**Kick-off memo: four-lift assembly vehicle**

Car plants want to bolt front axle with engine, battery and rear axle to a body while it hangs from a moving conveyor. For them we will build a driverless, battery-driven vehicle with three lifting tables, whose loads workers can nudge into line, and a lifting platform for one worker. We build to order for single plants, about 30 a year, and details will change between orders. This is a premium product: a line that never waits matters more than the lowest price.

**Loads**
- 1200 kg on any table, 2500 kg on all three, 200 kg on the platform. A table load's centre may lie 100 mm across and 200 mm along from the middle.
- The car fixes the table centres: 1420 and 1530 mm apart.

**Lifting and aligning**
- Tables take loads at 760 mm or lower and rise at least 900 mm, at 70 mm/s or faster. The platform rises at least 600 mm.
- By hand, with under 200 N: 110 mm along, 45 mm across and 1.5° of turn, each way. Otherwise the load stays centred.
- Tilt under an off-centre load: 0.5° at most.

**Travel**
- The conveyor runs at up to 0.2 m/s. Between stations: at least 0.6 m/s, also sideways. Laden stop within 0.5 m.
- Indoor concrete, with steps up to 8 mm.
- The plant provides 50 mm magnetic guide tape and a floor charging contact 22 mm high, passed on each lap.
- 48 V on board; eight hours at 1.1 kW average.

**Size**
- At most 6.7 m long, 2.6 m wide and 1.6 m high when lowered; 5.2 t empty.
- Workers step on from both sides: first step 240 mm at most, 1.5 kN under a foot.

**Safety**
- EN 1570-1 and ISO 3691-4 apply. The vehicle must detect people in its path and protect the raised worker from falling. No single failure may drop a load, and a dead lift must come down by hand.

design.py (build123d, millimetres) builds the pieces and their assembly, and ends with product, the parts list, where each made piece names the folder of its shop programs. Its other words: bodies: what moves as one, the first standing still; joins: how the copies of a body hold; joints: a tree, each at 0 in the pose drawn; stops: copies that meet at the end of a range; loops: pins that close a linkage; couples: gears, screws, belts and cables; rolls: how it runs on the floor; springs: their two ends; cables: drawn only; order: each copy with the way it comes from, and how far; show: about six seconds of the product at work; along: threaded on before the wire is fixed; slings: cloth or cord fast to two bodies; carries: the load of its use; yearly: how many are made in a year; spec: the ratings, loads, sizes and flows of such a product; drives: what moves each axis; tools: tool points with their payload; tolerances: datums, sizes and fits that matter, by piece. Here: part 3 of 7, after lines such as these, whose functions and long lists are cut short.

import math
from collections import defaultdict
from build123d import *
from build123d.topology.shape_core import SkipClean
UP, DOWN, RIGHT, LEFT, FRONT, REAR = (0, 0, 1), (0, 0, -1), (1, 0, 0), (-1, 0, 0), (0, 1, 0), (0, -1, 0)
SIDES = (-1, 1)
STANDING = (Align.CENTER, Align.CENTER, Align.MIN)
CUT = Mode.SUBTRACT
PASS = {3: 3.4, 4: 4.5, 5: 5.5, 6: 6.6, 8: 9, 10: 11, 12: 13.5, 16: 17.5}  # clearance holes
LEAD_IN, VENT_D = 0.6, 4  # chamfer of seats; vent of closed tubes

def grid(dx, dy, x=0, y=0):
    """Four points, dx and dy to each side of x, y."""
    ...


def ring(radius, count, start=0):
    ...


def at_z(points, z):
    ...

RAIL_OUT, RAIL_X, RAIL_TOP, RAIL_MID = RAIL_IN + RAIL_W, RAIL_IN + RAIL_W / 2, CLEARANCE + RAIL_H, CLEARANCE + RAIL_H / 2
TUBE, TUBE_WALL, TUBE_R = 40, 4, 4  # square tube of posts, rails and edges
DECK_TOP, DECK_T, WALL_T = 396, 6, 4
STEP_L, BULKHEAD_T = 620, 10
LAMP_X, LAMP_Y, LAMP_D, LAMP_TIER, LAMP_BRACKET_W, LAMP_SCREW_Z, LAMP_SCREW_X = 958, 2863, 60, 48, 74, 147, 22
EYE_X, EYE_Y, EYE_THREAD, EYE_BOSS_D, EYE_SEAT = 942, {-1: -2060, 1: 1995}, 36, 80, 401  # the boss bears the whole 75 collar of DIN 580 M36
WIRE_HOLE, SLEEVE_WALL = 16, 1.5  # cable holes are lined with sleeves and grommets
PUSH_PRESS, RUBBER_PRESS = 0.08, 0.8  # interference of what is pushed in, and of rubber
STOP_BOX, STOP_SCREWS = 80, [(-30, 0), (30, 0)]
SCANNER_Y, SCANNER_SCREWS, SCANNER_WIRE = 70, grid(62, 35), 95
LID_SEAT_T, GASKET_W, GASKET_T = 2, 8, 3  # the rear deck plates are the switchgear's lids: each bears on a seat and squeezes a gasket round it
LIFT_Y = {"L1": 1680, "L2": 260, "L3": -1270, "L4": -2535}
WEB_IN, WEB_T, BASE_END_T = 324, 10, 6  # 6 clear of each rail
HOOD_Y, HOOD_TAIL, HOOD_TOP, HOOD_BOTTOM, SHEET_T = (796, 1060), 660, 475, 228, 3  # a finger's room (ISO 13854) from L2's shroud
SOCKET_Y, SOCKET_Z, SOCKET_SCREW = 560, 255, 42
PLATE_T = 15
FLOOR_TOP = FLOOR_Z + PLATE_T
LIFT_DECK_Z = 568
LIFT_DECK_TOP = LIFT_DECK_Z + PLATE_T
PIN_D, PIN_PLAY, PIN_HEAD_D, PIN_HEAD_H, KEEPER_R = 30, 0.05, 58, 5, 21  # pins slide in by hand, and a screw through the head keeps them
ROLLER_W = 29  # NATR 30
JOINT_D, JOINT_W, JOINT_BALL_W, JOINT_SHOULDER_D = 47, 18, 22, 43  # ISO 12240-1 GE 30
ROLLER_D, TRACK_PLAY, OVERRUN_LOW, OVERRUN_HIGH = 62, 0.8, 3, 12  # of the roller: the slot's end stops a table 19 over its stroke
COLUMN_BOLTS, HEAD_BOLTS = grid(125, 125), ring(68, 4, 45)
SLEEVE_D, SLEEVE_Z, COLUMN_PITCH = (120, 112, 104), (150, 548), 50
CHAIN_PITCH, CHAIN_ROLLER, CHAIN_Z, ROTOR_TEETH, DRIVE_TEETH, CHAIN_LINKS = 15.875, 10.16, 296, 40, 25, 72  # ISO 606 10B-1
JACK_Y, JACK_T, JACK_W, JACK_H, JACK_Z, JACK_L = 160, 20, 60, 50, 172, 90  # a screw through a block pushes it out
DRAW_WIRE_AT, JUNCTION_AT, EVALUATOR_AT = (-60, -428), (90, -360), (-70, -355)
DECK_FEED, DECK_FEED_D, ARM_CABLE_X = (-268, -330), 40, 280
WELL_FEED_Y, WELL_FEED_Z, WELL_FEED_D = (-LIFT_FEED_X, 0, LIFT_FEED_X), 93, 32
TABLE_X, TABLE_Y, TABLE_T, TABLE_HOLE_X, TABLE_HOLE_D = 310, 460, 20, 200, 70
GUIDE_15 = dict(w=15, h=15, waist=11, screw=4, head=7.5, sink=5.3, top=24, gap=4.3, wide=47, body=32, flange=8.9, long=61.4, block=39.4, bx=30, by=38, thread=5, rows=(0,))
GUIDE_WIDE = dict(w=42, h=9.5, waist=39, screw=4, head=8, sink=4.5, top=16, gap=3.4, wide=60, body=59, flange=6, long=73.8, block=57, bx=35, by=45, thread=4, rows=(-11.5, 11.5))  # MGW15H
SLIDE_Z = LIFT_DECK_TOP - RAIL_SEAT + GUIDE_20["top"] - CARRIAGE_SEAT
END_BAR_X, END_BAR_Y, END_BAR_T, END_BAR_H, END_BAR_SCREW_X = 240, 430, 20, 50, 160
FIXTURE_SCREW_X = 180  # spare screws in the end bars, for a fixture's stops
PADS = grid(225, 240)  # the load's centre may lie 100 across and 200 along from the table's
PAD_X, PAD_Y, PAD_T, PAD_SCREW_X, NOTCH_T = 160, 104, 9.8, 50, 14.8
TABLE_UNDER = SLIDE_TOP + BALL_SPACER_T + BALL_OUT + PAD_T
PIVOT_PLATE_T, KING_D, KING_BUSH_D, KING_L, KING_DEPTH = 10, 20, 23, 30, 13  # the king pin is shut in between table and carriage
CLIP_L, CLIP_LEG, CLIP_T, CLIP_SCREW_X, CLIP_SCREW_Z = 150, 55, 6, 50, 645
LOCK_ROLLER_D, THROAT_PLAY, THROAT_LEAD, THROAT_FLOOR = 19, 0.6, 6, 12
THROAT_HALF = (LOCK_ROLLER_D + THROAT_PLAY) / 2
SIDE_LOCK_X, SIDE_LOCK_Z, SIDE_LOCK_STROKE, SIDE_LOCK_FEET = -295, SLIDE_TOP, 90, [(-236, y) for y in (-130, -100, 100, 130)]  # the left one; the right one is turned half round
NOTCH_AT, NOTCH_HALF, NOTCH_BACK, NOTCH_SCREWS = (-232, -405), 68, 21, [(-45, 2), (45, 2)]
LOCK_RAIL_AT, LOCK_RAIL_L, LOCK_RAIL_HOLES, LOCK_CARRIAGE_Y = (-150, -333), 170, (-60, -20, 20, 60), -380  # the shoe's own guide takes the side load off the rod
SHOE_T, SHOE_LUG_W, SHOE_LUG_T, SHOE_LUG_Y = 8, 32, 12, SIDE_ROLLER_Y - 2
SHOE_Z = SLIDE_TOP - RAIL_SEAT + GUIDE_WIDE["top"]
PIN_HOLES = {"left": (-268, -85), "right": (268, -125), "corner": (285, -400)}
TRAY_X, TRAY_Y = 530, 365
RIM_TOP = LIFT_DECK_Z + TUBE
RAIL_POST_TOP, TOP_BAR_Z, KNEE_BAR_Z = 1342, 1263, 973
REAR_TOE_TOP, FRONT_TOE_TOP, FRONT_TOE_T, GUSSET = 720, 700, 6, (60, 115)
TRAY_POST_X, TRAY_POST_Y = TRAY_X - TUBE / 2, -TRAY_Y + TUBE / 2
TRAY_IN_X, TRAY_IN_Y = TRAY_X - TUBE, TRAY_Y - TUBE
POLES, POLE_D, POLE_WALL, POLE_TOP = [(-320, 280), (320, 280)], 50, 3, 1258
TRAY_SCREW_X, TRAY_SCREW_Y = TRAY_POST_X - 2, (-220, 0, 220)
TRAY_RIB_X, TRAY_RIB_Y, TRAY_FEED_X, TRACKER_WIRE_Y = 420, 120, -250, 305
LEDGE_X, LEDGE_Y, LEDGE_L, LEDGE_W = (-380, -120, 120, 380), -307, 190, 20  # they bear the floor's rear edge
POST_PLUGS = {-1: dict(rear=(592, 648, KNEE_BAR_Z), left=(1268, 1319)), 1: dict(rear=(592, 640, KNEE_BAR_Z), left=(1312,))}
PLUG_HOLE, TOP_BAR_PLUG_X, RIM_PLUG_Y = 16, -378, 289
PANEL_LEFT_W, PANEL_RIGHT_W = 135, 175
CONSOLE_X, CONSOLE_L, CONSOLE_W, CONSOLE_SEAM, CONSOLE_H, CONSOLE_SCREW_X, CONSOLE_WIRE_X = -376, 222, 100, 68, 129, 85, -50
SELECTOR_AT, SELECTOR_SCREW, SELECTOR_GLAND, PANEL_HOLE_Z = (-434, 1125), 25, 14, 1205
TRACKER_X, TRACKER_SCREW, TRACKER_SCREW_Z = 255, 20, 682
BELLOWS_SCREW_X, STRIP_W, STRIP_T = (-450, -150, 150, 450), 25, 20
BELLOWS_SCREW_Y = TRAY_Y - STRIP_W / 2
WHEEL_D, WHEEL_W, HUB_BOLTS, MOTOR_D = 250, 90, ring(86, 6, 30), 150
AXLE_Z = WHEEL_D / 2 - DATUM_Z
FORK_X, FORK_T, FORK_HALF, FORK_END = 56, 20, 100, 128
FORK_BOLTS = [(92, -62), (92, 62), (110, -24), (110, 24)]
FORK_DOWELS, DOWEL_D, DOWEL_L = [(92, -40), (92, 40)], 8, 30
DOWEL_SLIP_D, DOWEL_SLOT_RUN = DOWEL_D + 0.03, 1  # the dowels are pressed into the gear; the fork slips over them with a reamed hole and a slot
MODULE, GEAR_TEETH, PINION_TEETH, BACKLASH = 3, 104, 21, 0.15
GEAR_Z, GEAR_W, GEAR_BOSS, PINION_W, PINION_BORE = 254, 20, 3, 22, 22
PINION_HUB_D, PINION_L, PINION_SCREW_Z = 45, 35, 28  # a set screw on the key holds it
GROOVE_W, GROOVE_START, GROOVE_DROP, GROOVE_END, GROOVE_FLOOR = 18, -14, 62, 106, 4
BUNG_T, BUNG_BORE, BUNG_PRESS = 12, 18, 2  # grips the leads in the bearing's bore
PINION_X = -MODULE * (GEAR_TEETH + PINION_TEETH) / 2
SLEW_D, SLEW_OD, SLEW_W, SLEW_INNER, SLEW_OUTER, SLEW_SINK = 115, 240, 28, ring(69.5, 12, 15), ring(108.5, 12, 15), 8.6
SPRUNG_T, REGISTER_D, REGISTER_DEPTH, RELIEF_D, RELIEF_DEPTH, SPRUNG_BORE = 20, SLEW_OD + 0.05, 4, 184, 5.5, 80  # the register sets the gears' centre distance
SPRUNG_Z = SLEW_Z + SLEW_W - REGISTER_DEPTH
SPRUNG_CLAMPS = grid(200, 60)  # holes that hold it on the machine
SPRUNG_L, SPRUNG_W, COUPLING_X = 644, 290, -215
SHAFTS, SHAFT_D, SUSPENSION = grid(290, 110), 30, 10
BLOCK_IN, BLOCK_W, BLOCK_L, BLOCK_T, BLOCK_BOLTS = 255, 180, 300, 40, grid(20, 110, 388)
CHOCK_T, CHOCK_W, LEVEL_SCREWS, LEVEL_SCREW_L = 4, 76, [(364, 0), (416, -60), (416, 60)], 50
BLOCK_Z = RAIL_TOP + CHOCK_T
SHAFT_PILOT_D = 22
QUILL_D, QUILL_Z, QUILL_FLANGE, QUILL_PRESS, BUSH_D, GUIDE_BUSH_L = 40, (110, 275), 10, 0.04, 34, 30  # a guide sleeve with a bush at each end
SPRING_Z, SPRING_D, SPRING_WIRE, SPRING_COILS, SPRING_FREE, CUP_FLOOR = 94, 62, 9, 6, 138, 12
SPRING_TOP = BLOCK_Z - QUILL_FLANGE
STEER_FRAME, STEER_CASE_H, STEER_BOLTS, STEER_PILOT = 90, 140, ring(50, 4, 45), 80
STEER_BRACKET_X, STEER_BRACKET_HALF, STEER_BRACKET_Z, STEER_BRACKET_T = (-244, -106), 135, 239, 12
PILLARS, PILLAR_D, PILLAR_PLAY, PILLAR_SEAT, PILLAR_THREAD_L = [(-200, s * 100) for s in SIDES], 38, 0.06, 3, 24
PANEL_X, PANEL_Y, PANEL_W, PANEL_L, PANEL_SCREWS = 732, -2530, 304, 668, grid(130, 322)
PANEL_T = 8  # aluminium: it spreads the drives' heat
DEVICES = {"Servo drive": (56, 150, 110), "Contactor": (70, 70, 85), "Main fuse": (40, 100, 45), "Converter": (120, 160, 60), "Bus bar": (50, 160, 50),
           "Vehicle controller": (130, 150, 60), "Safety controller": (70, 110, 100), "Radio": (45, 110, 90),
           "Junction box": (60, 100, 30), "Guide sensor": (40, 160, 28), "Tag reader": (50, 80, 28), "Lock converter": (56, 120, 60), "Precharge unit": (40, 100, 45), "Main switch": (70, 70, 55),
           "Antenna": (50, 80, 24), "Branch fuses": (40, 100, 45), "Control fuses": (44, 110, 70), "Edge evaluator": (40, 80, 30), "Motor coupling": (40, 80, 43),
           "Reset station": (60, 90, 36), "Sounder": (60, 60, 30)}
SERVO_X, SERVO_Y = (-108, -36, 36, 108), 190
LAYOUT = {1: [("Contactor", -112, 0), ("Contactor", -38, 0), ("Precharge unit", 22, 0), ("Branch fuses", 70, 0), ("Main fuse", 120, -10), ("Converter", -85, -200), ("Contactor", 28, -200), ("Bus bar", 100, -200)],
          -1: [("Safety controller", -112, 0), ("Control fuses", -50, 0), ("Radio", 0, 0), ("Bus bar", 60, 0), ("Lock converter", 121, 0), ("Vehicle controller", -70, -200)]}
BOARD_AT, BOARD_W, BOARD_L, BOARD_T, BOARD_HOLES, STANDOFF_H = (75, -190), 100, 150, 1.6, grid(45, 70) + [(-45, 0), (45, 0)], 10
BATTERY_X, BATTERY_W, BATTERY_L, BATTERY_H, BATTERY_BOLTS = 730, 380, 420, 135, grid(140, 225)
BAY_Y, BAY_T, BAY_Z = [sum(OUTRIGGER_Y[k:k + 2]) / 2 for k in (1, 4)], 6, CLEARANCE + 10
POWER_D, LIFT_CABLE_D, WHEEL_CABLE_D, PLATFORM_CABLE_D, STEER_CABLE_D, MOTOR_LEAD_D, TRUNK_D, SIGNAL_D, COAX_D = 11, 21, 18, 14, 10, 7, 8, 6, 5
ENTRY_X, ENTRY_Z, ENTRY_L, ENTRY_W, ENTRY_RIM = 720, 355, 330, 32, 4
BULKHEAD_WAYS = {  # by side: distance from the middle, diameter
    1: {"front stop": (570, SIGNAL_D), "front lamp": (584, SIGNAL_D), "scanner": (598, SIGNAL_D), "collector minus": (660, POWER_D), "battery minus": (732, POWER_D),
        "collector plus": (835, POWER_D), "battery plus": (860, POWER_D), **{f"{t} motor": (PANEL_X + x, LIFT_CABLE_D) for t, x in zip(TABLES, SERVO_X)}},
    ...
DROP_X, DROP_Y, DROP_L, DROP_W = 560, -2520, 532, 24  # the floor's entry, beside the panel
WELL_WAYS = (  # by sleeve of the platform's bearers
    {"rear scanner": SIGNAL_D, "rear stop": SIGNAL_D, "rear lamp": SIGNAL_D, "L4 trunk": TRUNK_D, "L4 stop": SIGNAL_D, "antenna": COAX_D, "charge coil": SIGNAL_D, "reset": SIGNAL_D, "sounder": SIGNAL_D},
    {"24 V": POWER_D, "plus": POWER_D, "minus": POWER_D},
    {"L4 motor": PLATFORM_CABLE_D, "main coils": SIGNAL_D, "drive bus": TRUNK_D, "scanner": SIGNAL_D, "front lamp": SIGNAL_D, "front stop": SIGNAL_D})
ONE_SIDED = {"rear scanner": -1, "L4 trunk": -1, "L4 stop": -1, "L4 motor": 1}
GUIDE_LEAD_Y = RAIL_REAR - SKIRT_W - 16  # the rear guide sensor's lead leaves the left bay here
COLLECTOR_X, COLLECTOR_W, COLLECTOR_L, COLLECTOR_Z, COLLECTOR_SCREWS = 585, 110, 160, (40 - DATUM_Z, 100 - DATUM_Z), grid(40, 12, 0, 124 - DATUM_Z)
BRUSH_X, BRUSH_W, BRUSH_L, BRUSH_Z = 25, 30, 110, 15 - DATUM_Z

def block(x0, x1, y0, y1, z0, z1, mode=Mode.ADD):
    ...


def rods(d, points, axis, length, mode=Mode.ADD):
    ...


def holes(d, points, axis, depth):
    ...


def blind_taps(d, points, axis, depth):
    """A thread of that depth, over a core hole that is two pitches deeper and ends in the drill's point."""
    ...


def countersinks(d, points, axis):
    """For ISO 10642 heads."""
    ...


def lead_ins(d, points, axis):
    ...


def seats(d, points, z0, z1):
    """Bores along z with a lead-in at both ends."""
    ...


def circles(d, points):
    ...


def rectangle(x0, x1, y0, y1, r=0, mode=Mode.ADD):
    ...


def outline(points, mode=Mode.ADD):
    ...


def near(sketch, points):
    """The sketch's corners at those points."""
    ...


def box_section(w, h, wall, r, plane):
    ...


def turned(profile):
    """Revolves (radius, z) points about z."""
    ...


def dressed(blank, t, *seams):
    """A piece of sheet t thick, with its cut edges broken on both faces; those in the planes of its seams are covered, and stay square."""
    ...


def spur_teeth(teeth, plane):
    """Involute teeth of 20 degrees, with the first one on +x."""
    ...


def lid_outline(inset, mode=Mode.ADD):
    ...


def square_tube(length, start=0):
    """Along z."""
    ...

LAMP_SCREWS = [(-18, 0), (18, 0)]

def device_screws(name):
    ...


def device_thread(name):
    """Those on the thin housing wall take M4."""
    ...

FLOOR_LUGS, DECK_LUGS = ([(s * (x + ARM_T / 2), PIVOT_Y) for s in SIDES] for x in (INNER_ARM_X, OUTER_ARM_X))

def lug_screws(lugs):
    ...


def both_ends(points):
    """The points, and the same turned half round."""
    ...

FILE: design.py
PIVOT_SCREWS = grid(GUIDE_15["bx"] / 2, GUIDE_15["by"] / 2)


def make_pivot_plate():
    with BuildPart() as plate:
        with BuildSketch():
            RectangleRounded(50, 58, 6)
            Circle(KING_BUSH_D / 2, mode=CUT)
            circles(PASS[5], PIVOT_SCREWS)
        extrude(amount=PIVOT_PLATE_T)
        countersinks(5, at_z(PIVOT_SCREWS, PIVOT_PLATE_T), DOWN)
        lead_ins(KING_BUSH_D, [(0, 0, PIVOT_PLATE_T)], DOWN)
    return plate.part


PAD_SCREWS = [(x + s * PAD_SCREW_X, y) for x, y in PADS for s in SIDES]
NOTCH_TAPS = both_ends([(NOTCH_AT[0] + x, NOTCH_AT[1] + y) for x, y in NOTCH_SCREWS])
END_BAR_SCREWS = grid(END_BAR_SCREW_X, END_BAR_Y + END_BAR_T / 2)


def table_plate_blank():
    with BuildPart() as plate:
        with BuildSketch():
            RectangleRounded(2 * TABLE_X, 2 * TABLE_Y, 10)
            circles(TABLE_HOLE_D, [(s * TABLE_HOLE_X, 0) for s in SIDES])
            circles(10, list(PIN_HOLES.values()))
        extrude(amount=TABLE_T)
        blind_taps(6, at_z(PAD_SCREWS + NOTCH_TAPS, 0), UP, 12)
        blind_taps(8, at_z(END_BAR_SCREWS, 0), UP, 12.5)
        holes(KING_D, [(0, 0, 0)], UP, KING_DEPTH + 1)
        lead_ins(KING_D, [(0, 0, 0)], UP)
    return plate.part


def make_table_plate():
    return dressed(table_plate_blank(), TABLE_T)


def make_running_pad():
    with BuildPart() as pad:
        with BuildSketch():
            RectangleRounded(PAD_X, PAD_Y, 8)
            circles(PASS[6], [(s * PAD_SCREW_X, 0) for s in SIDES])
        extrude(amount=PAD_T)
        countersinks(6, [(s * PAD_SCREW_X, 0, 0) for s in SIDES], UP)
    return pad.part


def make_notch_plate():
    """About the locked roller. Its mouth takes the whole float across and the whole turn; one at each end holds both."""
    w, mouth = NOTCH_HALF + 6, THROAT_LEAD + NOTCH_HALF - THROAT_HALF
    side = [(w, -NOTCH_BACK), (w, mouth), (NOTCH_HALF, mouth), (THROAT_HALF, THROAT_LEAD), (THROAT_HALF, -THROAT_FLOOR)]
    with BuildPart() as plate:
        with BuildSketch() as flat:
            outline(side + [(-x, y) for x, y in side[::-1]])
            fillet(near(flat, [(s * x, y) for x, y in side[3:] for s in SIDES]), 5)
            circles(PASS[6], NOTCH_SCREWS)
        extrude(amount=NOTCH_T)
        countersinks(6, at_z(NOTCH_SCREWS, 0), UP)
    return plate.part


def make_end_bar():
    with BuildPart() as bar:
        block(-END_BAR_X, END_BAR_X, -END_BAR_T / 2, END_BAR_T / 2, -END_BAR_H, 0)
        holes(PASS[8], [(s * END_BAR_SCREW_X, 0, 0) for s in SIDES], DOWN, END_BAR_H)
        holes(10, [(s * CLIP_SCREW_X, -END_BAR_T / 2, CLIP_SCREW_Z - TABLE_UNDER) for s in SIDES], FRONT, END_BAR_T)
        holes(6, [(s * FIXTURE_SCREW_X, -END_BAR_T / 2, CLIP_SCREW_Z - TABLE_UNDER) for s in SIDES], FRONT, END_BAR_T)
    return bar.part


CLIP_BOTTOM = SLIDE_Z - 1 - CLIP_T


def make_hold_down_clip():
    with BuildPart() as clip:
        block(-CLIP_L / 2, CLIP_L / 2, 0, CLIP_LEG, 0, CLIP_T)
        block(-CLIP_L / 2, CLIP_L / 2, 0, CLIP_T, 0, CLIP_LEG)
        holes(PASS[10], [(s * CLIP_SCREW_X, 0, CLIP_SCREW_Z - CLIP_BOTTOM) for s in SIDES], FRONT, CLIP_T)
    return clip.part


SHOE_SCREWS = grid(GUIDE_WIDE["by"] / 2, GUIDE_WIDE["bx"] / 2, LOCK_RAIL_AT[0], LOCK_CARRIAGE_Y)


def make_lock_shoe():
    """It lies on its carriage, carries the roller, and reaches out over the plunger's rod."""
    x0, (x1, x2) = SIDE_LOCK_X - SHOE_LUG_W / 2, (LOCK_RAIL_AT[0] + s * (GUIDE_WIDE["wide"] / 2 + 1) for s in SIDES)
    y0, y1, y2 = SHOE_LUG_Y - SHOE_LUG_T, SHOE_LUG_Y + SHOE_LUG_T, LOCK_CARRIAGE_Y + GUIDE_WIDE["block"] / 2
    with BuildPart() as shoe:
        with BuildSketch() as flat:
            outline([(x0, y0), (x2, y0), (x2, y2), (x1, y2), (x1, y1), (x0, y1)])
            fillet(near(flat, [(x2, y0), (x2, y2), (x1, y2), (x1, y1)]), 5)
            circles(PASS[4], SHOE_SCREWS)
            circles(8, [NOTCH_AT])
        extrude(amount=SHOE_T)
        countersinks(4, at_z(SHOE_SCREWS, SHOE_T), DOWN)
    return shoe.part


def make_shoe_lug():
    """About the plunger's rod."""
    with BuildPart() as lug:
        with BuildSketch() as flat:
            rectangle(-SHOE_LUG_W / 2, SHOE_LUG_W / 2, -SHOE_LUG_W / 2, SHOE_Z - SIDE_LOCK_Z)
            fillet(flat.vertices().group_by(Axis.Y)[0], 5)
            circles(PASS[12], [(0, 0)])
        extrude(amount=SHOE_LUG_T / 2, both=True)
    return lug.part


LOCATOR_PROFILE = [(0, -16), (4, -16), (5, -15), (5, -3), (3.8, -3), (3.8, 0), (12, 0), (12, 10), (9, 13), (9, 38), (3, 55), (0, 55)]


def make_locating_pin():
    with BuildPart() as pin:
        turned(LOCATOR_PROFILE)
        holes(5, [(-12, 0, 5)], RIGHT, 24)  # for a tommy bar
    return pin.part

# ================================================================ Worker's platform
def make_platform_deck():
    with BuildPart() as deck:
        with BuildSketch():
            RectangleRounded(2 * TRAY_IN_X, 2 * TRAY_IN_Y, 6)
            for x in (-280, 280):
                rectangle(x - 125, x + 125, -TRAY_RIB_Y + 25, TRAY_RIB_Y - 25, 20, CUT)
            circles(PASS[10], HEAD_BOLTS)
            circles(DECK_FEED_D, [(TRAY_FEED_X, s * ARM_CABLE_X) for s in SIDES])
            circles(PASS[12], POLES)
            circles(5, [(-DRAW_WIRE_AT[1], DRAW_WIRE_AT[0])])  # this lift stands across the vehicle
            circles(PASS[10], [(-y, x) for x, y in lug_screws(DECK_LUGS)])
            circles(DOWEL_D, [(-y, x) for x, y in DECK_LUGS])
        extrude(amount=PLATE_T)
    return deck.part


def make_platform_rib():
    with BuildPart() as rib:
        block(-TRAY_RIB_X, TRAY_RIB_X, -6, 6, 0, RIM_TOP - LIFT_DECK_TOP)
    return rib.part


def make_floor_ledge():
    with BuildPart() as ledge:
        block(-LEDGE_L / 2, LEDGE_L / 2, -LEDGE_W / 2, LEDGE_W / 2, 0, RIM_TOP - LIFT_DECK_TOP)
        blind_taps(4, [(0, 0, RIM_TOP - LIFT_DECK_TOP)], DOWN, 12)
    return ledge.part


def level_tube(half):
    """Along x."""
    extrude(box_section(TUBE, TUBE, TUBE_WALL, TUBE_R, Plane.YZ), half, both=True)


RIM_WIRE_Z = 6


def rim(end):
    with BuildPart() as tube:
        level_tube(TRAY_IN_X)
        holes(4, [(x, end * (BELLOWS_SCREW_Y - TRAY_Y + TUBE / 2), -TUBE / 2) for x in BELLOWS_SCREW_X], UP, TUBE_WALL)
        if end < 0:
            holes(PLUG_HOLE, [(0, -TUBE / 2, 0)], FRONT, TUBE_WALL)
            holes(WIRE_HOLE, [(TRAY_FEED_X, TUBE / 2, RIM_WIRE_Z)], REAR, TUBE_WALL)  # cables
    return tube.part


def make_rear_rim():
    return rim(-1)


def make_front_rim():
    return rim(1)


def side_rim(side):
    with BuildPart() as tube:
        extrude(box_section(TUBE, TUBE, TUBE_WALL, TUBE_R, Plane.XZ.offset(TRAY_IN_Y)), TRAY_IN_Y + TRAY_Y - SHEET_T, dir=FRONT)
        holes(4, [(side * (TRAY_SCREW_X - TRAY_POST_X), y, TUBE / 2) for y in TRAY_SCREW_Y], DOWN, TUBE_WALL)
        holes(PLUG_HOLE, [(side * TUBE / 2, RIM_PLUG_Y, 0)], (-side, 0, 0), TUBE_WALL)
    return tube.part


def make_left_rim():
    return side_rim(-1)


def make_right_rim():
    return side_rim(1)


def rail_post(side):
    with BuildPart() as post:
        square_tube(RAIL_POST_TOP - LIFT_DECK_Z, LIFT_DECK_Z)
        holes(PLUG_HOLE, [(0, -TUBE / 2, z) for z in POST_PLUGS[side]["rear"]], FRONT, TUBE_WALL)
        holes(PLUG_HOLE, [(-TUBE / 2, 0, z) for z in POST_PLUGS[side]["left"]], RIGHT, TUBE_WALL)
        if side < 0:
            holes(24, [(TUBE / 2, 0, z) for z in (TOP_BAR_Z, LIFT_DECK_Z + TUBE / 2 + 2)], LEFT, TUBE_WALL)  # cables
    return post.part


def make_left_rail_post():
    return rail_post(-1)


def make_right_rail_post():
    return rail_post(1)


def make_top_bar():
    with BuildPart() as bar:
        level_tube(TRAY_IN_X)
        holes(PLUG_HOLE, [(TOP_BAR_PLUG_X, -TUBE / 2, 0)], FRONT, TUBE_WALL)
        holes(4, [(CONSOLE_X + s * CONSOLE_SCREW_X, 0, TUBE / 2) for s in SIDES], DOWN, TUBE_WALL)
        holes(WIRE_HOLE, [(CONSOLE_X + CONSOLE_WIRE_X, 0, TUBE / 2)], DOWN, TUBE_WALL)
    return bar.part


def make_knee_bar():
    with BuildPart() as bar:
        level_tube(TRAY_IN_X)
        holes(VENT_D, [(0, 0, -TUBE / 2)], UP, TUBE_WALL)  # into the strut
    return bar.part


def make_rail_strut():
    with BuildPart() as strut:
        square_tube(KNEE_BAR_Z - TUBE / 2 - RIM_TOP)
        holes(VENT_D, [(0, TUBE / 2, REAR_TOE_TOP - RIM_TOP + 15)], REAR, TUBE_WALL)
    return strut.part


def make_tube_cap():
    with BuildPart() as cap:
        with BuildSketch():
            RectangleRounded(TUBE, TUBE, TUBE_R)
        extrude(amount=SHEET_T)
    return cap.part


def rear_toe_board_blank():
    with BuildPart() as board:
        with BuildSketch():
            rectangle(FRONT_TOE_T - TRAY_X, TRAY_X - FRONT_TOE_T, RIM_TOP, REAR_TOE_TOP)
        extrude(amount=SHEET_T / 2, both=True)
    return board.part


def make_rear_toe_board():
    return dressed(rear_toe_board_blank(), SHEET_T)


def front_toe_board_blank():
    with BuildPart() as board:
        with BuildSketch() as flat:
            rectangle(-TRAY_X, TRAY_X, RIM_TOP, FRONT_TOE_TOP)
            fillet(flat.vertices().group_by(Axis.Y)[-1], 20)
            circles(PASS[5], [(TRACKER_X + s * TRACKER_SCREW, TRACKER_SCREW_Z) for s in SIDES])
        extrude(amount=FRONT_TOE_T / 2, both=True)
    return board.part


def make_front_toe_board():
    return dressed(front_toe_board_blank(), FRONT_TOE_T)


def make_rail_gusset():
    with BuildPart() as gusset:
        with BuildSketch():
            outline([(0, 0), (GUSSET[0], 0), (GUSSET[0], 6), (6, GUSSET[1]), (0, GUSSET[1])])
        extrude(amount=FRONT_TOE_T / 2, both=True)
    return gusset.part


PANEL_Z = (KNEE_BAR_Z + TUBE / 2, TOP_BAR_Z - TUBE / 2)


def make_selector_panel():
    x0, x1, (z0, z1) = -TRAY_IN_X, PANEL_LEFT_W - TRAY_IN_X, PANEL_Z
    with BuildPart() as panel:
        with BuildSketch():
            outline([(x0, z0), (x1, z0), (x1, z1 - 18), (x1 - 18, z1), (x0, z1)])
            circles(PASS[5], [(SELECTOR_AT[0], SELECTOR_AT[1] + s * SELECTOR_SCREW) for s in SIDES] + [(SELECTOR_AT[0], PANEL_HOLE_Z)])
        extrude(amount=WALL_T / 2, both=True)
    return panel.part


def make_sign_panel():
    with BuildPart() as panel:
        with BuildSketch():
            rectangle(TRAY_IN_X - PANEL_RIGHT_W, TRAY_IN_X, *PANEL_Z)
        extrude(amount=WALL_T / 2, both=True)
    return panel.part


POLE_FOOT_H = 40


def make_hand_pole():
    with BuildPart() as pole:
        rods(POLE_D, [(0, 0, 0)], UP, POLE_TOP - LIFT_DECK_TOP - 12)
        holes(POLE_D - 2 * POLE_WALL, [(0, 0, 0)], UP, POLE_TOP)
    return pole.part


def make_bright_hand_pole():
    """The same tube, plated."""
    return make_hand_pole()


POLE_THREAD_L = 23
POLE_FOOT_PROFILE = [(0, 0), (POLE_D / 2, 0), (POLE_D / 2, 12), (POLE_D / 2 - POLE_WALL - 0.2, 12),
                     (POLE_D / 2 - POLE_WALL - 0.2, POLE_FOOT_H - 1), (POLE_D / 2 - POLE_WALL - 1.2, POLE_FOOT_H), (0, POLE_FOOT_H)]


def make_pole_foot():
    with BuildPart() as foot:
        turned(POLE_FOOT_PROFILE)
        holes(12, [(0, 0, 0)], UP, POLE_THREAD_L)
        holes(10.2, [(0, 0, 0)], UP, POLE_THREAD_L + 5)
    return foot.part


def make_bellows_strip():
    with BuildPart() as bar:
        with BuildSketch():
            Rectangle(2 * TRAY_X, STRIP_W)
            circles(PASS[5], [(x, 0) for x in BELLOWS_SCREW_X])
        extrude(amount=STRIP_T)
    return bar.part


# ================================================================ Drive unit
FORK_TOP, MOTOR_SEAT_D = GEAR_Z - PLATE_T, MOTOR_D + 0.05


def make_fork_plate():
    """About the axle."""
    with BuildPart() as plate:
        with BuildSketch():
            Circle(FORK_HALF)
            rectangle(-FORK_HALF, FORK_HALF, 0, FORK_TOP - AXLE_Z)
            Circle(MOTOR_SEAT_D / 2, mode=CUT)
            circles(PASS[10], HUB_BOLTS)
        extrude(amount=FORK_T)
        lead_ins(MOTOR_SEAT_D, [(0, 0, 0)], UP)
    return plate.part


def fork_flange_blank():
    with BuildPart() as plate:
        with BuildSketch():
            rectangle(FORK_X - 6, FORK_END, -FORK_HALF, FORK_HALF, 4)
            rectangle(0, GROOVE_END, -GROOVE_W / 2, GROOVE_W / 2, 4, CUT)
            circles(PASS[12], FORK_BOLTS)
            circles(DOWEL_SLIP_D, FORK_DOWELS)
        extrude(amount=PLATE_T)
    return plate.part


def make_fork_flange():
    with BuildPart() as plate:
        add(fork_flange_blank())
        with BuildSketch():
            with Locations(FORK_DOWELS[1]):
                SlotCenterToCenter(DOWEL_SLOT_RUN, DOWEL_SLIP_D, rotation=90)
        extrude(amount=PLATE_T, mode=CUT)
        mouths = plate.faces().sort_by(Axis.Z)[-1].inner_wires()
        chamfer([edge for p in at_z(FORK_DOWELS, PLATE_T) for edge in mouths.sort_by_distance(p)[0].edges()], LEAD_IN)
    return plate.part


def make_fork_rib():
    with BuildPart() as rib:
        with BuildSketch():
            outline([(0, 0), (FORK_END - FORK_X - FORK_T - 4, 0), (FORK_END - FORK_X - FORK_T - 4, -10), (10, -56), (0, -56)])
        extrude(amount=WEB_T / 2, both=True)
    return rib.part


GEAR_PROFILE = [(0, 0), (MODULE * (GEAR_TEETH + 2) / 2, 0), (MODULE * (GEAR_TEETH + 2) / 2, GEAR_W), (81, GEAR_W), (81, GEAR_W + GEAR_BOSS),
                (SLEW_D / 2 - 0.03, GEAR_W + GEAR_BOSS), (SLEW_D / 2 - 0.03, GEAR_W + GEAR_BOSS + 4), (SLEW_D / 2 - 1, GEAR_W + GEAR_BOSS + 5), (0, GEAR_W + GEAR_BOSS + 5)]


def make_steering_gear():
    with BuildPart() as gear:
        turned([(min(r, 100), z) for r, z in GEAR_PROFILE])
        extrude(spur_teeth(GEAR_TEETH, Plane.XY), GEAR_W, dir=UP)
        holes(PASS[8], at_z(SLEW_INNER, 0), UP, GEAR_W + GEAR_BOSS)
        holes(14, at_z(SLEW_INNER, 0), UP, SLEW_SINK)
        holes(12, at_z(FORK_BOLTS, 0), UP, GEAR_W)
        holes(DOWEL_D, at_z(FORK_DOWELS, 0), UP, GEAR_W)
        for start, z in ((GROOVE_START, GROOVE_FLOOR), (GROOVE_DROP, 0)):  # the channel, and its way down beside the tyre
            with BuildSketch(Plane.XY.offset(z)):
                with Locations(((start + GROOVE_END) / 2, 0)):
                    SlotOverall(GROOVE_END - start, GROOVE_W)
            extrude(amount=2 * GEAR_W, mode=CUT)
    return gear.part


KEY_W, KEY_TOP = 6, PINION_BORE / 2 + 2.8  # DIN 6885


def make_steering_pinion():
    with BuildPart() as pinion:
        extrude(spur_teeth(PINION_TEETH, Plane.XY), PINION_W, dir=UP)
        rods(PINION_HUB_D, [(0, 0, 0)], UP, PINION_L)
        holes(PINION_BORE, [(0, 0, 0)], UP, PINION_L)
        lead_ins(PINION_BORE, [(0, 0, 0)], UP)
        holes(6, [(0, 0, PINION_SCREW_Z)], RIGHT, PINION_HUB_D)
        block(0, KEY_TOP, -KEY_W / 2, KEY_W / 2, 0, PINION_L, CUT)
    return pinion.part


def sprung_plate_blank():
    with BuildPart() as plate:
        with BuildSketch():
            RectangleRounded(SPRUNG_L, SPRUNG_W, 15)
            Circle(SPRUNG_BORE / 2, mode=CUT)
            circles(SHAFT_PILOT_D, SHAFTS)
            circles(PASS[12], PILLARS)
            circles(8, SLEW_OUTER)
            circles(5, [(COUPLING_X + x, 0) for x in device_screws("Motor coupling")])
            circles(PASS[6], SPRUNG_CLAMPS)
        extrude(amount=SPRUNG_T)
        lead_ins(SHAFT_PILOT_D, at_z(SHAFTS, 0), UP)
    return plate.part


def make_sprung_plate():
    with BuildPart() as plate:
        add(sprung_plate_blank())
        holes(REGISTER_D, [(0, 0, 0)], UP, REGISTER_DEPTH)
        holes(RELIEF_D, [(0, 0, 0)], UP, RELIEF_DEPTH)
        lead_ins(REGISTER_D, [(0, 0, 0)], UP)
        holes(PILLAR_D, at_z(PILLARS, 0), UP, PILLAR_SEAT)
        lead_ins(PILLAR_D, at_z(PILLARS, 0), UP)
    return plate.part


GEARBOX_SCREWS = [(PINION_X + x, y) for x, y in STEER_BOLTS]


def steering_bracket_blank():
    with BuildPart() as bracket:
        with BuildSketch():
            rectangle(*STEER_BRACKET_X, -STEER_BRACKET_HALF, STEER_BRACKET_HALF, 6)
            circles(PASS[6], GEARBOX_SCREWS)
            circles(PASS[12], PILLARS)
        extrude(amount=STEER_BRACKET_T)
        countersinks(6, at_z(GEARBOX_SCREWS, STEER_BRACKET_T), DOWN)
        seats(STEER_PILOT, [(PINION_X, 0)], 0, STEER_BRACKET_T)
    return bracket.part


def make_steering_bracket():
    with BuildPart() as bracket:
        add(steering_bracket_blank())
        holes(PILLAR_D, at_z(PILLARS, STEER_BRACKET_T), DOWN, PILLAR_SEAT)
        lead_ins(PILLAR_D, at_z(PILLARS, STEER_BRACKET_T), DOWN)
    return bracket.part


PILLAR_Z = STEER_BRACKET_Z + STEER_BRACKET_T - PILLAR_SEAT
PILLAR_L, PILLAR_R = SPRUNG_Z + PILLAR_SEAT - PILLAR_Z, (PILLAR_D - PILLAR_PLAY) / 2
PILLAR_PROFILE = [(0, 0), (PILLAR_R - 0.5, 0), (PILLAR_R, 0.5), (PILLAR_R, PILLAR_L - 0.5), (PILLAR_R - 0.5, PILLAR_L), (0, PILLAR_L)]


def make_steering_pillar():
    with BuildPart() as pillar:
        turned(PILLAR_PROFILE)
        holes(10.2, [(0, 0, 0)], UP, PILLAR_L)
        holes(12, [(0, 0, 0)], UP, PILLAR_THREAD_L)
        holes(12, [(0, 0, PILLAR_L)], DOWN, PILLAR_THREAD_L)
    return pillar.part


QUILL_R, QUILL_SEAT_R, QUILL_BORE = QUILL_D / 2 - 0.2, (QUILL_D + QUILL_PRESS) / 2, SHAFT_D + 1
QUILL_OUTSIDE = [(QUILL_R - 0.5, QUILL_Z[0]), (QUILL_R, QUILL_Z[0] + 0.5), (QUILL_R, SPRING_TOP), (SPRING_D / 2 + 1, SPRING_TOP), (SPRING_D / 2 + 1, BLOCK_Z), (QUILL_SEAT_R, BLOCK_Z),
                 (QUILL_SEAT_R, BLOCK_Z + BLOCK_T - 1), (QUILL_R, BLOCK_Z + BLOCK_T), (QUILL_R, QUILL_Z[1] - 0.5), (QUILL_R - 0.5, QUILL_Z[1])]
QUILL_SEATS = [[(BUSH_D / 2 + LEAD_IN, z), (BUSH_D / 2, z - s * LEAD_IN), (BUSH_D / 2, z - s * GUIDE_BUSH_L), (QUILL_BORE / 2, z - s * GUIDE_BUSH_L)] for s, z in zip(SIDES, QUILL_Z)]
QUILL_PROFILE = QUILL_OUTSIDE + QUILL_SEATS[1] + QUILL_SEATS[0][::-1]


def make_guide_sleeve():
    """The spring holds its flange against the block."""
    with BuildPart() as sleeve:
        turned(QUILL_PROFILE)
    return sleeve.part


COLLAR_Z, SHAFT_R = QUILL_Z[1] + SUSPENSION - SPRUNG_Z, (SHAFT_D - 0.16) / 2
SHOULDER_Z, SHAFT_TOP, PILOT_R = SPRING_Z - SPRUNG_Z, SPRUNG_T + 28, (SHAFT_PILOT_D - 0.04) / 2
SHAFT_PROFILE = [(0, SHOULDER_Z - 40), (8.5, SHOULDER_Z - 40), (10, SHOULDER_Z - 38.5), (10, SHOULDER_Z - 5), (8.2, SHOULDER_Z - 5), (8.2, SHOULDER_Z), (SHAFT_R - 1, SHOULDER_Z), (SHAFT_R, SHOULDER_Z + 1),
                 (SHAFT_R, COLLAR_Z), (20, COLLAR_Z), (20, 0), (PILOT_R, 0), (PILOT_R, SPRUNG_T - 5), (8.2, SPRUNG_T - 5), (8.2, SPRUNG_T), (10, SPRUNG_T), (10, SHAFT_TOP - 1.5), (8.5, SHAFT_TOP), (0, SHAFT_TOP)]


def make_guide_shaft():
    with BuildPart() as shaft:
        turned(SHAFT_PROFILE)
        holes(8, [(-20, 0, COLLAR_Z / 2)], RIGHT, 40)  # for a tommy bar
    return shaft.part


CUP_H, CUP_R = QUILL_Z[0] - SUSPENSION - SPRING_Z, SPRING_D / 2 - SPRING_WIRE - 1
CUP_PROFILE = [(10.5, -CUP_FLOOR), (SPRING_D / 2 + 1, -CUP_FLOOR), (SPRING_D / 2 + 1, 0), (CUP_R, 0), (CUP_R, CUP_H - 1), (CUP_R - 1, CUP_H), (15.5, CUP_H), (15.5, 0), (10.5, 0)]


def make_spring_cup():
    """Its boss centres the spring and stops the wheel's rise."""
    with BuildPart() as cup:
        turned(CUP_PROFILE)
    return cup.part


def make_suspension_spring():
    with BuildPart() as spring:
        rods(SPRING_D, [(0, 0, 0)], UP, SPRING_TOP - SPRING_Z)
        holes(SPRING_D - 2 * SPRING_WIRE, [(0, 0, 0)], UP, SPRING_TOP - SPRING_Z)
    return spring.part


# ================================================================ Electrical panels
def panel_devices(side):
    return [("Servo drive", x, SERVO_Y) for x in SERVO_X] + LAYOUT[side]


def electrical_panel(side):
    with BuildPart() as panel:
        with BuildSketch():
            RectangleRounded(PANEL_W, PANEL_L, 10)
            circles(PASS[6], PANEL_SCREWS)
            circles(5, [(x, y + v) for name, x, y in panel_devices(side) for v in device_screws(name)])
            if side < 0:
                circles(3, [(BOARD_AT[0] + x, BOARD_AT[1] + y) for x, y in BOARD_HOLES])
        extrude(amount=PANEL_T)
    return panel.part


def make_power_panel():
    return electrical_panel(1)


def make_control_panel():
    return electrical_panel(-1)


def make_interface_board():
    with BuildPart() as board:
        with BuildSketch():
            Rectangle(BOARD_W, BOARD_L)
            circles(3.2, BOARD_HOLES)
        extrude(amount=BOARD_T)
    return board.part


# ================================================================ Bought parts, modelled to their sizes
def hexagon(across, z, height, mode=Mode.ADD):
    with BuildSketch(Plane.XY.offset(z)) as section:
        RegularPolygon(across / 2, 6, major_radius=False)
    extrude(section.sketch, height, mode=mode)


def shank(d, length):
    return [(d / 2, -length + 0.6), (d / 2 - 0.6, -length), (0, -length)]


def make_cap_screw(d, length):
    head, key = {3: (5.5, 2.5), 4: (7, 3), 5: (8.5, 4), 6: (10, 5), 8: (13, 6), 10: (16, 8), 12: (18, 10), 16: (24, 14)}[d]
    with BuildPart() as screw:
        turned([(0, d), (head / 2 - d / 12, d), (head / 2, 0.9 * d), (head / 2, 0), (d / 2, 0)] + shank(d, length))
        hexagon(key, 0.45 * d, d, CUT)
    return screw.part


def make_button_screw(d, length):
    head, key = {4: (7.6, 2.5), 5: (9.5, 3), 6: (10.5, 4)}[d]
    with BuildPart() as screw:
        turned([(0, 0.55 * d), (0.37 * d, 0.55 * d), (0.45 * head, 0.22 * d), (head / 2, 0.08 * d), (head / 2, 0), (d / 2, 0)] + shank(d, length))
        hexagon(key, 0.2 * d, d, CUT)
    return screw.part


def make_countersunk_screw(d, length):
    with BuildPart() as screw:
        turned([(0, 0), (1.12 * d, 0), (d / 2, -0.62 * d)] + shank(d, length))
        hexagon({4: 2.5, 5: 3, 6: 4}[d], -0.4 * d, d, CUT)
    return screw.part


def make_set_screw(d, length):
    with BuildPart() as screw:
        turned([(0, 0), (d / 2, 0)] + shank(d, length))
        hexagon(d / 2, -0.6 * d, d, CUT)
    return screw.part


def chamfered_hexagon(across, height):
    corner = across / math.sqrt(3)
    bevel = (corner - 0.47 * across) * math.tan(math.radians(30))
    hexagon(across, 0, height)
    with BuildSketch(Plane.XZ) as section:
        outline([(0, 0), (0.47 * across, 0), (corner + 0.01, bevel), (corner + 0.01, height - bevel), (0.47 * across, height), (0, height)])
    revolve(section.sketch, Axis.Z, mode=Mode.INTERSECT)


def make_jack_screw():
    with BuildPart() as screw:
        chamfered_hexagon(16, 6.4)
        turned([(0, 0), (5, 0)] + shank(10, JACK_L))
    return screw.part


def make_jack_nut():
    with BuildPart() as nut:
        chamfered_hexagon(16, 8.4)
        holes(10, [(0, 0, 0)], UP, 8.4)
    return nut.part


WASHER_T = 2


def make_washer(bore, outer, t):
    with BuildPart() as washer:
        turned([(bore / 2, 0), (outer / 2, 0), (outer / 2, t), (bore / 2, t)])
    return washer.part


def make_chock():
    with BuildPart() as chock:
        with BuildSketch():
            rectangle(RAIL_X - CHOCK_W / 2, RAIL_X + CHOCK_W / 2, -BLOCK_L / 2, BLOCK_L / 2)
            circles(PASS[10], BLOCK_BOLTS + LEVEL_SCREWS)
        extrude(amount=CHOCK_T)
    return chock.part


def make_lock_nut():
    with BuildPart() as nut:
        hexagon(30, 0, 18)
        with BuildSketch(Plane.XZ):
            outline([(0, 0), (15, 0), (18.2, 1.86), (18.2, 16.14), (15, 18), (0, 18)])
        revolve(axis=Axis.Z, mode=Mode.INTERSECT)
        turned([(0, 18), (14.1, 18), (14.1, 22), (12, 24), (0, 24)])
        holes(20, [(0, 0, 0)], UP, 24)
    return nut.part


def make_standoff(d, across, height, stud):
    with BuildPart() as standoff:
        hexagon(across, 0, height)
        rods(d, [(0, 0, 0)], DOWN, stud)
        holes(d, [(0, 0, height)], DOWN, min(2.5 * d, height - 2))
    return standoff.part


def make_eye_bolt():
    """DIN 580 M36."""
    with BuildPart() as eye:
        turned([(0, 22), (30, 22), (37.5, 12), (37.5, 0), (EYE_THREAD / 2, 0), (EYE_THREAD / 2, -52), (EYE_THREAD / 2 - 2, -54), (0, -54)])
        with Locations(Location((0, 0, 65), (90, 0, 0))):
            Torus(49, 14)
    return eye.part


def make_hole_plug():
    r = PLUG_HOLE / 2 - 0.05
    with BuildPart() as plug:
        turned([(0, 2.5), (8, 2.5), (11, 1), (11, 0), (r, 0), (r, -TUBE_WALL - 0.1), (r + 0.45, -TUBE_WALL - 0.1), (r - 0.3, -8), (r - 1, -8), (r - 1, 1), (0, 1)])
        for angle in (0, 90):  # four barbed legs
            with Locations(Location((0, 0, -8), (0, 0, angle))):
                Box(2 * PLUG_HOLE, 4, 8, align=STANDING, mode=CUT)
    return plug.part


def make_grommet(bore):
    r = (WIRE_HOLE + RUBBER_PRESS) / 2
    with BuildPart() as grommet:
        turned([(bore / 2, 2.5), (8, 2.5), (11, 1), (11, 0), (r, 0), (r, -5), (r - 1, -6), (bore / 2, -6)])
    return grommet.part


def make_sleeve(d, length):
    """Lines a cable hole; its flange bears on z = 0."""
    r, bore = (d + RUBBER_PRESS) / 2, d / 2 - SLEEVE_WALL
    with BuildPart() as sleeve:
        turned([(bore, 2), (d / 2 + 3, 2), (d / 2 + 3, 0), (r, 0), (r, 1 - length), (r - 0.7, -length), (bore, -length)])
    return sleeve.part


def make_cable_entry(length, width, wall, ways):
    """A rubber block along x, pushed into its window until its rim bears on z = 0; ways: (x, diameter)."""
    with BuildPart() as entry:
        with BuildSketch():
            RectangleRounded(length + 2 * ENTRY_RIM, width + 2 * ENTRY_RIM, 8 + ENTRY_RIM)
        extrude(amount=6)
        with BuildSketch():
            RectangleRounded(length + RUBBER_PRESS, width + RUBBER_PRESS, 8)
        extrude(amount=-wall - 4)
        chamfer(entry.edges().group_by(Axis.Z)[0], 1.5)
        for x, d in ways:
            holes(d, [(x, 0, 6)], DOWN, wall + 10)
    return entry.part


def make_bulkhead_entry(side):
    return make_cable_entry(ENTRY_L, ENTRY_W, BULKHEAD_T, [(side * (x - ENTRY_X), d) for x, d in BULKHEAD_WAYS[side].values()])


def well_way(name):
    """A cable's y in the floor entries, and its y and z in the bearers' sleeves, where they lie round the wall."""
    feed, group = next((LIFT_Y["L4"] + y, group) for y, group in zip(WELL_FEED_Y, WELL_WAYS) if name in group)
    k, sizes = list(group).index(name), list(group.values())
    u, v = ring((WELL_FEED_D - sizes[k]) / 2 - SLEEVE_WALL - 0.5, 1, 180 + 360 * (sum(sizes[:k]) + (sizes[k] - sizes[0]) / 2) / sum(sizes))[0]
    return feed + 16 * (k - (len(sizes) - 1) / 2), feed + u, WELL_FEED_Z + v


def make_floor_entry(side):
    ways = [(well_way(name)[0], d) for group in WELL_WAYS for name, d in group.items() if ONE_SIDED.get(name, side) == side] + [(GUIDE_LEAD_Y, SIGNAL_D)] * (side < 0)
    return make_cable_entry(DROP_L, DROP_W, SHEET_T, [(y - DROP_Y, d) for y, d in ways])


def make_lid_gasket():
    """Drawn free; the lid squeezes it by a third."""
    with BuildPart() as gasket:
        with BuildSketch():
            lid_outline(0)
            lid_outline(GASKET_W, CUT)
        extrude(amount=GASKET_T / 2, both=True)
    return gasket.part


def make_lead_bung():
    r = (SLEW_D + BUNG_PRESS) / 2
    with BuildPart() as bung:
        turned([(BUNG_BORE / 2, 0), (r, 0), (r, BUNG_T - 3), (r - 2, BUNG_T), (BUNG_BORE / 2, BUNG_T)])
    return bung.part


def make_tube_plug(d, wall):
    r = (d + PUSH_PRESS) / 2 - wall
    fins = [p for z in (-2, -6, -10) for p in ((r - 2, z), (r, z), (r, z - 1), (r - 2, z - 3))]
    with BuildPart() as plug:
        turned([(0, 4), (d / 2 - 4, 4), (d / 2, 1), (d / 2, 0), (r - 2, 0), *fins, (r - 4, -13), (r - 4, 0), (0, 0)])
    return plug.part


def stop_box_arch(grow):
    with BuildSketch(Plane.XZ.offset(STOP_BOX / 2 - 6)) as arch:
        outline([(-27 - grow, 0), (27 + grow, 0), (27 + grow, 18), (13 + grow, 36 + grow), (-13 - grow, 36 + grow), (-27 - grow, 18)])
    return arch.sketch


def make_stop_box_base():
    with BuildPart() as base:
        with BuildSketch():
            RectangleRounded(STOP_BOX, STOP_BOX, 8)
            circles(4, STOP_SCREWS)
            circles(WIRE_HOLE + 8, [(0, 0)])
        extrude(amount=12)
        extrude(stop_box_arch(0), 6)
        holes(20, [(0, -STOP_BOX / 2, 20)], FRONT, 1)  # knock-out
    return base.part


def make_stop_box_lid():
    with BuildPart() as lid:
        with BuildSketch(Plane.XY.offset(12)):
            RectangleRounded(STOP_BOX, STOP_BOX, 8)
        extrude(amount=50)
        fillet(lid.edges().group_by(Axis.Z)[-1], 6)
        block(-32, 32, -32, 32, 12, 56, CUT)
        extrude(stop_box_arch(0.2), 6, mode=CUT)
        rods(29, [(0, 0, 62)], UP, 12)
    return lid.part


def make_stop_head():
    with BuildPart() as head:
        turned([(0, 0), (10, 0), (10, 5), (17, 7), (20, 18), (20, 26), (17, 29), (0, 30)])
    return head.part


LAMP_BASE_H, LENS_RIB = 74, 8


def lens(z0, z1):
    """The ribbed wall of a tier."""
    steps = 2 * round((z1 - z0) / LENS_RIB)
    return [(LAMP_D / 2 - 1.5 + 0.8 * (k % 2), z0 + (z1 - z0) * k / steps) for k in range(steps + 1)]


def make_lamp_base():
    with BuildPart() as base:
        turned([(0, 0), (LAMP_D / 2, 0), (LAMP_D / 2, 26), *lens(28, LAMP_BASE_H - 4), (LAMP_D / 2, LAMP_BASE_H - 3), (LAMP_D / 2, LAMP_BASE_H), (0, LAMP_BASE_H)])
        holes(4, at_z(LAMP_SCREWS, 0), UP, 12)
    return base.part


def make_lamp_tier():
    with BuildPart() as tier:
        turned([(0, 0), *lens(0, LAMP_TIER - 5), (LAMP_D / 2, LAMP_TIER - 4), (LAMP_D / 2, LAMP_TIER), (0, LAMP_TIER)])
    return tier.part


SCANNER_AXIS, SCANNER_SHOULDER = -70, 8


def make_safety_scanner():
    """Its back lies on y = 0."""
    with BuildPart() as scanner:
        block(-72, 72, -5, 0, -45, 45)
        with BuildSketch(Plane.XY.offset(-60)):
            rectangle(-53, 53, -120, -3, 14)
        extrude(amount=60 + SCANNER_SHOULDER)
        holes(PASS[6], [(x, 0, z) for x, z in SCANNER_SCREWS], REAR, 5)
    return scanner.part


def make_scanner_window():
    with BuildPart() as window:
        turned([(0, 0), (36, 0), (43, 42), (43, 48), (0, 48)])
    return window.part


def make_device(name):
    """A cased unit on a foot with two holes; its plugs stand in a row on top."""
    w, l, h = DEVICES[name]
    with BuildPart() as device:
        with BuildSketch():
            RectangleRounded(min(w, 50), l + 30, 4)
            circles(PASS[device_thread(name)], [(0, y) for y in device_screws(name)])
        extrude(amount=SHEET_T)
        with BuildSketch():
            RectangleRounded(w, l, 4)
        extrude(amount=h - 8)
        for y in (-l / 3, 0, l / 3):
            block(-w / 4, w / 4, y - l / 9, y + l / 9, h - 8, h)
        if name in ("Servo drive", "Converter"):  # cooling fins
            for z in range(16, h - 20, 12):
                block(w / 2 - 8, w / 2, -l / 2, l / 2, z, z + 7, CUT)
    return device.part


def make_main_switch():
    w, l, h = DEVICES["Main switch"]
    with BuildPart() as switch:
        with BuildSketch():
            RectangleRounded(w, l + 30, 8)
            circles(PASS[4], [(0, y) for y in device_screws("Main switch")])
        extrude(amount=SHEET_T)
        rods(56, [(0, 0, 0)], UP, 10)
        block(-7, 7, -27, 27, 10, 24)
        rods(48, [(0, 0, 0)], DOWN, h)
    return switch.part


def device_foot(name):
    w, l, _ = DEVICES[name]
    with BuildSketch() as foot:
        RectangleRounded(w, l + 30, 6)
        circles(PASS[device_thread(name)], [(0, y) for y in device_screws(name)])
    return foot.sketch


def make_reset_station():
    """Its two buttons are drawn rigid."""
    w, l, h = DEVICES["Reset station"]
    with BuildPart() as station:
        extrude(device_foot("Reset station"), SHEET_T)
        with BuildSketch():
            RectangleRounded(w, l, 6)
        extrude(amount=h)
        buttons = [(0, s * l / 4, h) for s in SIDES]
        rods(30, buttons, UP, 8)
        rods(22, buttons, UP, 11)
    return station.part

def make_sounder():
    w, _, h = DEVICES["Sounder"]
    with BuildPart() as sounder:
        extrude(device_foot("Sounder"), SHEET_T)
        rods(w - 4, [(0, 0, 0)], UP, h)
        holes(6, at_z(ring(15, 6) + [(0, 0)], h), DOWN, 5)
    return sounder.part


COUPLING_AXIS = DEVICES["Motor coupling"][2] - DEVICES["Motor coupling"][0] / 2


def make_motor_coupling():
    """Socket and plug are drawn as one piece."""
    w, l, _ = DEVICES["Motor coupling"]
    with BuildPart() as coupling:
        extrude(device_foot("Motor coupling"), SHEET_T)
        block(-w / 3, w / 3, -l / 4, l / 4, 0, COUPLING_AXIS)
        rods(w, [(0, -l / 2, COUPLING_AXIS)], FRONT, l)
    return coupling.part


def make_charging_collector():
    """Its flange lies on y = 0."""
    with BuildPart() as collector:
        block(-COLLECTOR_W / 2, COLLECTOR_W / 2, -COLLECTOR_L, 0, *COLLECTOR_Z)
        block(-COLLECTOR_W / 2, COLLECTOR_W / 2, -BAY_T, 0, COLLECTOR_Z[0], COLLECTOR_SCREWS[-1][1] + 12)
        holes(PASS[6], [(x, 0, z) for x, z in COLLECTOR_SCREWS], REAR, BAY_T)
    return collector.part


def make_collector_brush():
    """It springs up into the collector; drawn rigid and fully out."""
    with BuildPart() as brush:
        block(-BRUSH_W / 2, BRUSH_W / 2, -BRUSH_L / 2, BRUSH_L / 2, BRUSH_Z, COLLECTOR_Z[0])
        chamfer(brush.edges().filter_by(Axis.X).group_by(Axis.Z)[0], 10)
    return brush.part


def make_battery():
    with BuildPart() as battery:
        with BuildSketch():
            RectangleRounded(BATTERY_W, BATTERY_L, 8)
        extrude(amount=BATTERY_H)
        block(-BATTERY_W / 2 + 30, BATTERY_W / 2 - 30, -BATTERY_L / 2 - 28, BATTERY_L / 2 + 28, 0, BAY_T)
        holes(PASS[6], at_z(BATTERY_BOLTS, 0), UP, BAY_T)
        rods(20, [(-BATTERY_W / 2, y, 40) for y in (-120, -60, 60, 120)], LEFT, 8)  # poles, in and out
    return battery.part


def make_pendant_socket():
    with BuildPart() as socket:
        with BuildSketch():
            RectangleRounded(2 * SOCKET_SCREW + 16, 44, 5)
            circles(PASS[5], [(s * SOCKET_SCREW, 0) for s in SIDES])
        extrude(amount=SHEET_T)
        with BuildSketch():
            RectangleRounded(62, 44, 5)
        extrude(amount=36)
        rods(30, [(0, 0, 36)], UP, 14)
    return socket.part


def make_spherical_bearing():
    """Its outer ring stands on z = 0. Both rings are drawn as one piece."""
    proud = (JOINT_BALL_W - JOINT_W) / 2
    half = [(PIN_D / 2, LEAD_IN - proud), (PIN_D / 2 + LEAD_IN, -proud), (17.1, -proud), (18.2, 0), (JOINT_D / 2 - LEAD_IN, 0), (JOINT_D / 2, LEAD_IN)]
    with BuildPart() as bearing:
        turned(half + [(r, JOINT_W - z) for r, z in half[::-1]])
    return bearing.part


def make_plain_bush(d, outer, length):
    with BuildPart() as bush:
        turned([(d / 2 + 0.03, 0), (outer / 2 - 0.4, 0), (outer / 2, 1), (outer / 2, length), (d / 2 + 0.03, length)])
    return bush.part


def make_dowel(d, length):
    r = d / 2 + 0.01  # m6
    with BuildPart() as pin:
        turned([(0, 0), (r - 1, 0), (r, 1), (r, length - 1), (r - 1, length), (0, length)])
    return pin.part


def make_track_roller():
    """Inner ring, side plates and outer ring are drawn as one piece."""
    half = [(PIN_D / 2, 0), (25.5, 0), (25.5, 0.5), (ROLLER_D / 2 - 1, 0.5), (ROLLER_D / 2, 1.5)]
    with BuildPart() as roller:
        turned(half + [(r, ROLLER_W - z) for r, z in half[::-1]])
    return roller.part


EXTERNAL_CIRCLIP_T = 1.5  # ring thickness
EXTERNAL_CIRCLIP_LUG = 5  # height of the lugs, across the ring
EXTERNAL_CIRCLIP_B = 3.5  # ring's width opposite the gap
EXTERNAL_CIRCLIP_HOLE = 2  # plier holes
EXTERNAL_CIRCLIP_WIDE = 4  # width of a lug, along the ring
EXTERNAL_CIRCLIP_GROOVE = 28.6  # groove diameter
EXTERNAL_CIRCLIP_GAP = 4.2  # gap between the lugs, fitted


def make_external_circlip_ring():
    inner = EXTERNAL_CIRCLIP_GROOVE / 2  # it sits on the groove's floor
    across = EXTERNAL_CIRCLIP_GAP / 2 + EXTERNAL_CIRCLIP_WIDE / 2  # from the middle to a plier hole
    with BuildPart() as ring:
        with BuildSketch() as flat:
            with Locations((0, 0.2 * EXTERNAL_CIRCLIP_B)):
                Circle(inner + 0.8 * EXTERNAL_CIRCLIP_B)  # off centre: the ring thins towards its lugs
            with Locations((-across, -0.6 * inner), (across, -0.6 * inner)):
                Rectangle(EXTERNAL_CIRCLIP_WIDE, inner + EXTERNAL_CIRCLIP_LUG, align=(Align.CENTER, Align.MAX))
            Circle(inner + EXTERNAL_CIRCLIP_LUG, mode=Mode.INTERSECT)
            Circle(inner, mode=Mode.SUBTRACT)
            Rectangle(EXTERNAL_CIRCLIP_GAP, inner + 2 * EXTERNAL_CIRCLIP_LUG, align=(Align.CENTER, Align.MAX), mode=Mode.SUBTRACT)
            fillet(flat.vertices(), 0.15 * EXTERNAL_CIRCLIP_B)
            down = math.sqrt((inner + EXTERNAL_CIRCLIP_LUG - EXTERNAL_CIRCLIP_HOLE) ** 2 - across**2)
            with Locations((-across, -down), (across, -down)):
                Circle(EXTERNAL_CIRCLIP_HOLE / 2, mode=Mode.SUBTRACT)  # for the pliers
        extrude(amount=EXTERNAL_CIRCLIP_T)
    return ring.part


def pitch_radius(teeth):
    return CHAIN_PITCH / 2 / math.sin(math.pi / teeth)


def sprocket_teeth(teeth):
    with BuildSketch(Plane.XY.offset(CHAIN_Z - 4.5)) as section:
        Circle(pitch_radius(teeth) + 3.5)
        circles(CHAIN_ROLLER + 0.2, ring(pitch_radius(teeth), teeth))
    return section.sketch


ROTOR_FOOT = FLOOR_TOP + 80


def make_column_housing():
    """The magazine of the two bands, with the rotor's thrust bearing and the fall catch."""
    with BuildPart() as housing:
        with BuildSketch(Plane.XY.offset(FLOOR_TOP)):
            RectangleRounded(290, 290, 15)
            circles(PASS[12], COLUMN_BOLTS)
        extrude(amount=PLATE_T)
        rods(280, [(0, 0, FLOOR_TOP)], UP, 110)
        holes(200.2, [(0, 0, ROTOR_FOOT - 0.1)], UP, 15.2)
        holes(170.2, [(0, 0, ROTOR_FOOT)], UP, 30)
        holes(SLEEVE_D[0] + 0.2, [(0, 0, SLEEVE_Z[0] - 2)], UP, LIFT_DECK_Z)
    return housing.part


def make_column_rotor():
    """It winds the bands into the column, which it guides."""
    bore, hub = SLEEVE_D[0] / 2 + 0.1, CHAIN_Z + 12
    with BuildPart() as rotor:
        turned([(bore, ROTOR_FOOT), (100, ROTOR_FOOT), (100, ROTOR_FOOT + 15), (85, ROTOR_FOOT + 15), (85, hub), (66, hub), (66, SLEEVE_Z[1]), (bore, SLEEVE_Z[1])])
        extrude(sprocket_teeth(ROTOR_TEETH), 9)
        holes(2 * bore, [(0, 0, FLOOR_TOP)], UP, LIFT_DECK_Z)
    return rotor.part


def column_sleeve(stage):
    """The column of interlocked bands is drawn as three sleeves that slide in each other."""
    rods(SLEEVE_D[stage], [(0, 0, SLEEVE_Z[0])], UP, SLEEVE_Z[1] - SLEEVE_Z[0])
    holes(SLEEVE_D[stage] - 7.8, [(0, 0, SLEEVE_Z[0])], UP, SLEEVE_Z[1] - SLEEVE_Z[0])


def make_column_band(stage):
    with BuildPart() as band:
        column_sleeve(stage)
    return band.part


def make_column_head():
    with BuildPart() as head:
        column_sleeve(2)
        rods(SLEEVE_D[2], [(0, 0, SLEEVE_Z[1])], UP, 5)
        rods(166, [(0, 0, LIFT_DECK_Z - PLATE_T)], UP, PLATE_T)
        holes(10, at_z(HEAD_BOLTS, LIFT_DECK_Z), DOWN, PLATE_T)
    return head.part


WORM_TOP, WORM_FLANGE, WORM_FOOT_T, SPROCKET_KEY, SET_SCREW_Z = 252, 82, 12, 15.5, CHAIN_Z + 16
